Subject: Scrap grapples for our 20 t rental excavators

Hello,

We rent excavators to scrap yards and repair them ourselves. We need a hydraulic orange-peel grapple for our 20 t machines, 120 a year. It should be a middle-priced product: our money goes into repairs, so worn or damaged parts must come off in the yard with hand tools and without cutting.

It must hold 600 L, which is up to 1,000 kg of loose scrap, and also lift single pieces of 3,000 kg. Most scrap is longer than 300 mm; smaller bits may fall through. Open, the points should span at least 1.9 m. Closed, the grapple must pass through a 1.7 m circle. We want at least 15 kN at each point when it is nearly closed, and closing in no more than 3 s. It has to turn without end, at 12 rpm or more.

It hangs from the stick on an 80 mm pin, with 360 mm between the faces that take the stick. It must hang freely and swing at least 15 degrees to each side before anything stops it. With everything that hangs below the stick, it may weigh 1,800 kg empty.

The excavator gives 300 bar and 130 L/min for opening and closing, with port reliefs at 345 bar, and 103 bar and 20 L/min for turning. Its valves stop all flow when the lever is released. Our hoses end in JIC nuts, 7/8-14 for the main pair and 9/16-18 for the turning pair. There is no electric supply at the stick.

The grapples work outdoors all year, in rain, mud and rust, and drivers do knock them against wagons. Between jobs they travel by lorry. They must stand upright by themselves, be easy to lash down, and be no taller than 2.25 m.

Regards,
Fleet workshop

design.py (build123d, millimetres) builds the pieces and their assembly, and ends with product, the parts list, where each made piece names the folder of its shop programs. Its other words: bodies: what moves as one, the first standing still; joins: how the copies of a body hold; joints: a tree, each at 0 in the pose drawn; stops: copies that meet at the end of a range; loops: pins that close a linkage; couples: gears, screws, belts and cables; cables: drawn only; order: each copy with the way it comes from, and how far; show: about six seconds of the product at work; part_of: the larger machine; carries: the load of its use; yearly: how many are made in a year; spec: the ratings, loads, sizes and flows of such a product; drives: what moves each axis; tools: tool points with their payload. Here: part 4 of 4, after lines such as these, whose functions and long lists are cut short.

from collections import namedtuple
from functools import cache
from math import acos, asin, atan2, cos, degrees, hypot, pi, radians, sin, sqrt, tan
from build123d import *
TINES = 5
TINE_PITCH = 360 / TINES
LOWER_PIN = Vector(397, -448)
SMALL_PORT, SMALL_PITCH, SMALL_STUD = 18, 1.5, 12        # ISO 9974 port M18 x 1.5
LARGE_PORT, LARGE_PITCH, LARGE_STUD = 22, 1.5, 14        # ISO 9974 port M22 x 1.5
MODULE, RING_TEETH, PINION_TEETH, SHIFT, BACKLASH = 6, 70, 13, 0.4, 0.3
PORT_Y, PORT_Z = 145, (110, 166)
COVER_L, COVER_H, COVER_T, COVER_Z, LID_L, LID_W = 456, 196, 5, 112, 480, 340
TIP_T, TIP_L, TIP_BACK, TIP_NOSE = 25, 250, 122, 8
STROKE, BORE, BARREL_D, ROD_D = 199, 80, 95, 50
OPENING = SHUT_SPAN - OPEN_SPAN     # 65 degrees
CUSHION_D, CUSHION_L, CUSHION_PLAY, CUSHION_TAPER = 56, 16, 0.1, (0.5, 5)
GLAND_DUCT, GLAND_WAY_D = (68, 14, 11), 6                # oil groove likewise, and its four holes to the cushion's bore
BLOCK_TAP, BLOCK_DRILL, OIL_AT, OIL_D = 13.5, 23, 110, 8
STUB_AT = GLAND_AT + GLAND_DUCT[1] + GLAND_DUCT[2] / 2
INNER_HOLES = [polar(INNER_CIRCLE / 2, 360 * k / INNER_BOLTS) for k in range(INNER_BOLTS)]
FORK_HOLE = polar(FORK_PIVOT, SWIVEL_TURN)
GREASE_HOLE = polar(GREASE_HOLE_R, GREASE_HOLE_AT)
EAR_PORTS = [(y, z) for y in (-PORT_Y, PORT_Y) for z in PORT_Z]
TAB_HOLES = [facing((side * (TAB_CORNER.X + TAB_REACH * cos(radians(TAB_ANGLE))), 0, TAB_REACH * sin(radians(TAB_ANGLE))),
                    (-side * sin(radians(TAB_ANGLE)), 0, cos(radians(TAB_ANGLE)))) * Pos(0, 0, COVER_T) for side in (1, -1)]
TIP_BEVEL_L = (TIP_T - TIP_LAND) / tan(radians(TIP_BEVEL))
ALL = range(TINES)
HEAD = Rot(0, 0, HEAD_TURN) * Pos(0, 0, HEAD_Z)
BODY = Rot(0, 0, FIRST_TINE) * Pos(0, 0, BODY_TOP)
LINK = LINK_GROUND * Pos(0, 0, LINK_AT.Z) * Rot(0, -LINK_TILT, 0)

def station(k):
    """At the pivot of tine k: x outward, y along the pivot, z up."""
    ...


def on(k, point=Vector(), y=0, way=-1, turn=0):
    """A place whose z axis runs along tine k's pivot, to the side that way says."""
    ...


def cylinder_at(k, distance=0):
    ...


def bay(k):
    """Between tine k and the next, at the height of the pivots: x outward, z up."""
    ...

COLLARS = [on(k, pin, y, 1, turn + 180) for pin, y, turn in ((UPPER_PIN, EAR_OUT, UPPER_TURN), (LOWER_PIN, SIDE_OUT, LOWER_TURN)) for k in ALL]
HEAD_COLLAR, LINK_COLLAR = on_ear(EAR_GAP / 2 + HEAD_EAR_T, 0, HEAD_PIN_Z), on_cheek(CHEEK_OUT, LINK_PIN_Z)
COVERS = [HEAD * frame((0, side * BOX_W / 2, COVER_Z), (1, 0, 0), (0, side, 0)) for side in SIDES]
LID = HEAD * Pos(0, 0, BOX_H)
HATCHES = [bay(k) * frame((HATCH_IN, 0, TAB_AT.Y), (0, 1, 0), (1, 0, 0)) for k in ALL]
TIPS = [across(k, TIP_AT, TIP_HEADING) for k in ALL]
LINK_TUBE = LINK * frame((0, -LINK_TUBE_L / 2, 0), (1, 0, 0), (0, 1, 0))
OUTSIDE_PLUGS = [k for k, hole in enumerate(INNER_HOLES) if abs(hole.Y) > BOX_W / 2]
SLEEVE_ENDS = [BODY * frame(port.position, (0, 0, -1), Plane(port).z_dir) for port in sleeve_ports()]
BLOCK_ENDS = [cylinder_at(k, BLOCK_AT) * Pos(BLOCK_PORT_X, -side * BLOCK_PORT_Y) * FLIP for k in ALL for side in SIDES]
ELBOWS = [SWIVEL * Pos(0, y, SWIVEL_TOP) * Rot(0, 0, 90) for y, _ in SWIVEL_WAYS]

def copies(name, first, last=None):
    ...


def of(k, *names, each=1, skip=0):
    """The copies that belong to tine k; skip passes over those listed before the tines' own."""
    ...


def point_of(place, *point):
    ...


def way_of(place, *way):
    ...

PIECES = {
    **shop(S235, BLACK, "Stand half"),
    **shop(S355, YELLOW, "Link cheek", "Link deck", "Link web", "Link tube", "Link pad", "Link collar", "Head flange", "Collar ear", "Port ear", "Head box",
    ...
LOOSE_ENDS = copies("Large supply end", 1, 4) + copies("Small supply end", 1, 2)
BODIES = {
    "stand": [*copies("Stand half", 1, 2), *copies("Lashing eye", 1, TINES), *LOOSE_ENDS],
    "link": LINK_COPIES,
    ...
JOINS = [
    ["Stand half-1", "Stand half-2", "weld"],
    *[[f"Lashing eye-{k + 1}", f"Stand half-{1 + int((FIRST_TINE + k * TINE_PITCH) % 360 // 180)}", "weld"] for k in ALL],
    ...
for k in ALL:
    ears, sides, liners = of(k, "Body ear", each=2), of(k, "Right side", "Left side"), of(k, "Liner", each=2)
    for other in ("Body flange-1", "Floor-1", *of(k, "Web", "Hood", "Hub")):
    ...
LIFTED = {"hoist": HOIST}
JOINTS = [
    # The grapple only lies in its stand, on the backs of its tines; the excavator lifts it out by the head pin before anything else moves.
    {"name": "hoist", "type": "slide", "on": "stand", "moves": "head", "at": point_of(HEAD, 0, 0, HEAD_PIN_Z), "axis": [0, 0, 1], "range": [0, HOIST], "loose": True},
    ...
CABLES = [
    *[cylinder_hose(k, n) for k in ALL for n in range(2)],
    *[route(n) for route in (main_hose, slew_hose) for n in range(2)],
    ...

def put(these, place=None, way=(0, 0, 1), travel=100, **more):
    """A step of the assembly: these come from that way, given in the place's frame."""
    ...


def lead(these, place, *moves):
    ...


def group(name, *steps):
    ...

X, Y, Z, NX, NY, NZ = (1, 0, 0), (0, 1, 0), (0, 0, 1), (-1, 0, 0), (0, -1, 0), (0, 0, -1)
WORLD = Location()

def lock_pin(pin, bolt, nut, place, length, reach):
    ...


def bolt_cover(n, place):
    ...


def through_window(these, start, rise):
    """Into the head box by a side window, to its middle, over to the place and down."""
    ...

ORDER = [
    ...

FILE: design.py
    group("grapple", put("@body"), put("@swivel", BODY, Z, 200), put(copies("Carrier screw", 1, TINES), BODY, Z, 50), put("@head", HEAD, Z, 200),
          # The head is slewed to bring each ring screw under a plugged hole beside its box, where the driver stands straight.
          *[lead(f"Ring screw-{k + 1}", HEAD, (0, 0, 190), (0, hole.Y, 0)) if k in OUTSIDE_PLUGS else through_window(f"Ring screw-{k + 1}", hole, 190) for k, hole in enumerate(INNER_HOLES)],
          put(copies("Access plug", 1, len(OUTSIDE_PLUGS)), HEAD, Z, 30),
          lead("Fork-1", HEAD, (0, 0, 90), (0, 400, 0)), through_window("Fork bush-1", FORK_HOLE, 90), put("Fork screw-1", HEAD, Z, 500),
          *[lead(f"Grease union-{n + 1}", HEAD, (-100, 0, 0), (0, 0, COVER_Z - z), (0, 400, 0)) for n, z in enumerate(PORT_Z)],
          through_window("Grease union-3", GREASE_HOLE, 90), lead("@adapter", HEAD, (0, 0, 45), (60, 0, 0), (0, 0, 450)),
          put("@motor", HEAD, Z, 530), put(copies("Motor screw", 1, 4), HEAD, Z, 500),
          *[lead(part, HEAD, (60, 0, 0), (0, 0, 380)) for part in ["Relief block-1", *copies("Relief screw", 1, 2)]],
          put("Short hose elbow-1", HEAD, Z, 480), put("Long hose elbow-1", HEAD, Z, 480), *[lead(end, HEAD, (20, 0, 0), (0, 0, 380)) for end in copies("Hose end", 11, 12)],
          *[lead(end, HEAD, (90, 0, 0), (0, 0, COVER_Z - z), (0, y, 0)) for end, (y, z) in zip(copies("Large hose end", 1, 2) + copies("Hose end", 13, 14), EAR_PORTS)],
          put([*copies("Large adapter", 1, 2), *copies("Small adapter", 1, 2)], HEAD, NX, 40), put(copies("Nipple extension", 1, 2), HEAD, X, 30), put(copies("Nipple", 18, 19), HEAD, X, 30),
          *[step for n, place in enumerate(COVERS) for step in (put(f"Side cover-{n + 1}", place, Z, 150), *bolt_cover(n, place))],
          lead("Lid-1", HEAD, (0, 0, 10), (0, 450, 0)), *bolt_cover(len(COVERS), LID),
          *lock_pin("Head pin-1", "Head cross bolt-1", "Large lock nut-2", HEAD_COLLAR, 650, 160),
          *[step for k in ALL for step in (put(f"@cylinder {k + 1}", station(k), X, 200), *lock_pin(of(k, "Upper pin"), of(k, "Cross bolt"), of(k, "Lock nut"), COLLARS[k], 185, 95))],
          *[step for k in ALL for step in (
              put(f"@tine {k + 1}", cylinder_at(k), Z, 600), put(of(k, "Pivot pin"), station(k), Y, 300),
              put(of(k, "Pivot washer"), station(k), NY, 50), put(of(k, "Pivot nut"), station(k), NY, 42), put(of(k, "Nipple", skip=2 * TINES), station(k), Y, 15),
              *lock_pin(of(k, "Lower pin"), of(k, "Cross bolt", skip=TINES), of(k, "Lock nut", skip=TINES), COLLARS[TINES + k], 290, 95))],
          *[step for k in ALL for step in (
              put(of(k, "Short sleeve elbow"), bay(k), X, 300), put(of(k, "Long sleeve elbow"), bay(k), X, 300), lead(of(k, "Body cover"), bay(k), (16, 6, 3), (150, 0, 0)),
              *[put(of(k, name, each=2)[n], HATCHES[k] * hole, Z, 30) for n, hole in enumerate(TAB_HOLES) for name in ("Tab lock washer", "Tab bolt")])]),
    group("link", put("Link tube-1"), put(copies("Link web", 1, 2), LINK_TUBE, Z, 450), put("Link deck-1", LINK, Z, 50), put("Link cheek-1", LINK, X, 50), put("Link cheek-2", LINK, NX, 50),
          put("Link pad-1", LINK, NX, 50), put("Link pad-2", LINK, X, 50), put("Link collar-1", LINK, X, 50), put("Link bush-1", LINK_TUBE, NZ, 80), put("Link bush-2", LINK_TUBE, Z, 80),
          put("Nipple-20", LINK, X, 20), *lock_pin("Link pin-1", "Link cross bolt-1", "Large lock nut-1", LINK_COLLAR, 520, 170)),
    put("Stand half-1"), put("Stand half-2", WORLD, NY, 100), *[put(of(k, "Lashing eye"), station(k), X, 40) for k in ALL],
    put("@grapple", WORLD, Z, 300), put("@link", WORLD, Z, 100), put(LOOSE_ENDS, WORLD, Z, 60),
]

PRESSURE, PEAK_BAR, FLOW = 300, 345, 130                 # bar, L/min
SLEW_BAR, RELIEF_BAR, SLEW_FLOW, MOTOR_CM3, EFFICIENCY = 103, 150, 20, 250, 0.84
PISTON_AREA = pi * BORE ** 2 / 4
PUSH = 0.95 * PISTON_AREA / 10      # N a bar; at 300 bar 18 kNm on a closed tine and 28 kNm on an open one, which closes in 2.3 s
SLEW_RATIO = RING_TEETH / PINION_TEETH
SLEW_TORQUE = MOTOR_CM3 / (20 * pi) * SLEW_RATIO * EFFICIENCY                # N m a bar
PAYLOAD = 3000                      # kg, as one solid piece; 600 L of loose scrap weigh up to 1,000
CLOSING_TORQUE, TIP_FORCE = 17e6, 26000                  # N mm that a closed tine gives on greased pins; N on its tip when it stalls


def cylinders(travel):
    return {f"cylinder {k + 1}": travel for k in ALL}


product = {
    "name": "Hydraulic orange-peel grapple, five tines, 600 L",
    "yearly": 120,
    "part_of": "hydraulic excavator",
    "pieces": PIECES,
    "bodies": BODIES,
    "joins": JOINS,
    "joints": JOINTS,
    "loops": [{"between": [f"rod {k + 1}", f"tine {k + 1}"], "at": point_of(on(k, LOWER_PIN)), "axis": way_of(on(k))} for k in ALL],
    "couples": [{"follows": "pinion", "drive": "slew", "ratio": SLEW_RATIO, "between": ["Pinion-1", "Inner ring-1"]}],
    "stops": [stop for k in ALL for stop in ({"joint": f"cylinder {k + 1}", "at": -STROKE, "between": of(k, "Piston", "Cap")},
                                             {"joint": f"cylinder {k + 1}", "at": 0, "between": of(k, "Piston", "Gland")})],
    "drives": [{"joint": "slew", "by": ["Motor case-1", "Motor shaft-1"], "rated": round(SLEW_TORQUE * SLEW_BAR, -1), "peak": round(SLEW_TORQUE * RELIEF_BAR, -1),
                "speed": round(SLEW_FLOW * 1000 / MOTOR_CM3 / SLEW_RATIO * 6 * 0.95)},
               *[{"joint": f"cylinder {k + 1}", "by": of(k, "Barrel", "Piston"), "rated": round(PUSH * PRESSURE, -3), "peak": round(PUSH * PEAK_BAR, -3),
                  "speed": round(FLOW * 1e6 / 60 / TINES / PISTON_AREA)} for k in ALL]],
    "tools": [{"on": f"Tip-{k + 1}", "at": point_of(TIPS[k], TIP_L, 0, 0), "payload_kg": PAYLOAD / TINES} for k in ALL],
    "carries": [{"on": copies("Shell", 1, TINES), "newtons": round(9.81 * PAYLOAD, -2)}],
    "cables": CABLES,
    "order": ORDER,
    "show": [{"move": LIFTED, "seconds": 1},
             {"move": {**cylinders(-STROKE), "slew": TINE_PITCH}, "seconds": 2.4},
             {"move": cylinders(0), "seconds": 2.4},
             {"move": {"slew": 2 * TINE_PITCH}, "seconds": 1},
             {"move": {"hoist": 0}, "seconds": 1}],
    "spec": {
        "grams": 1565000,
        "size": [None, None, 2010],
        "loads": [*[{"in": f"Barrel-{k + 1}", "bar": PRESSURE} for k in ALL], {"in": "Swivel sleeve-1", "bar": PRESSURE},
                  {"joint": "slew", "newton_metres": round(SLEW_TORQUE * RELIEF_BAR, -1)},
                  {"on": "Tip-1", "newtons": TIP_FORCE, "at": point_of(TIPS[0], TIP_L - TIP_BEVEL_L, 0, -TIP_T), "way": way_of(TIPS[0])}],
        "work": [{"drive": "cylinder 1", "by": "fluid", "out": "tine 1", "travel": round(OPENING), "newtons": CLOSING_TORQUE, "rated": round(PUSH * PRESSURE, -3)}],
        "mates": [["Port ear-1", "M22x1.5"], ["Port ear-1", "M18x1.5"]],
        "flows": [
            *[{"of": "hydraulic oil", "bar": PRESSURE, "in": point_of(ELBOWS[n], 0, 0, -LARGE_STUD - 3), "out": point_of(SLEEVE_ENDS[n], 0, 0, -SMALL_STUD - 2), "bore": 8} for n in range(2)],
            *[{"of": "hydraulic oil", "bar": PRESSURE, "in": point_of(BLOCK_ENDS[2 * k], 0, 0, -SMALL_STUD - 2), "out": point_of(cylinder_at(k, OIL_AT)), "bore": OIL_D} for k in ALL],
            *[{"of": "hydraulic oil", "bar": PRESSURE, "in": point_of(BLOCK_ENDS[2 * k + 1], 0, 0, -SMALL_STUD - 2), "out": point_of(cylinder_at(k, STUB_AT), 0, (CUSHION_D + GLAND_DUCT[0]) / 4, 0), "bore": 6} for k in ALL]],
    },
}
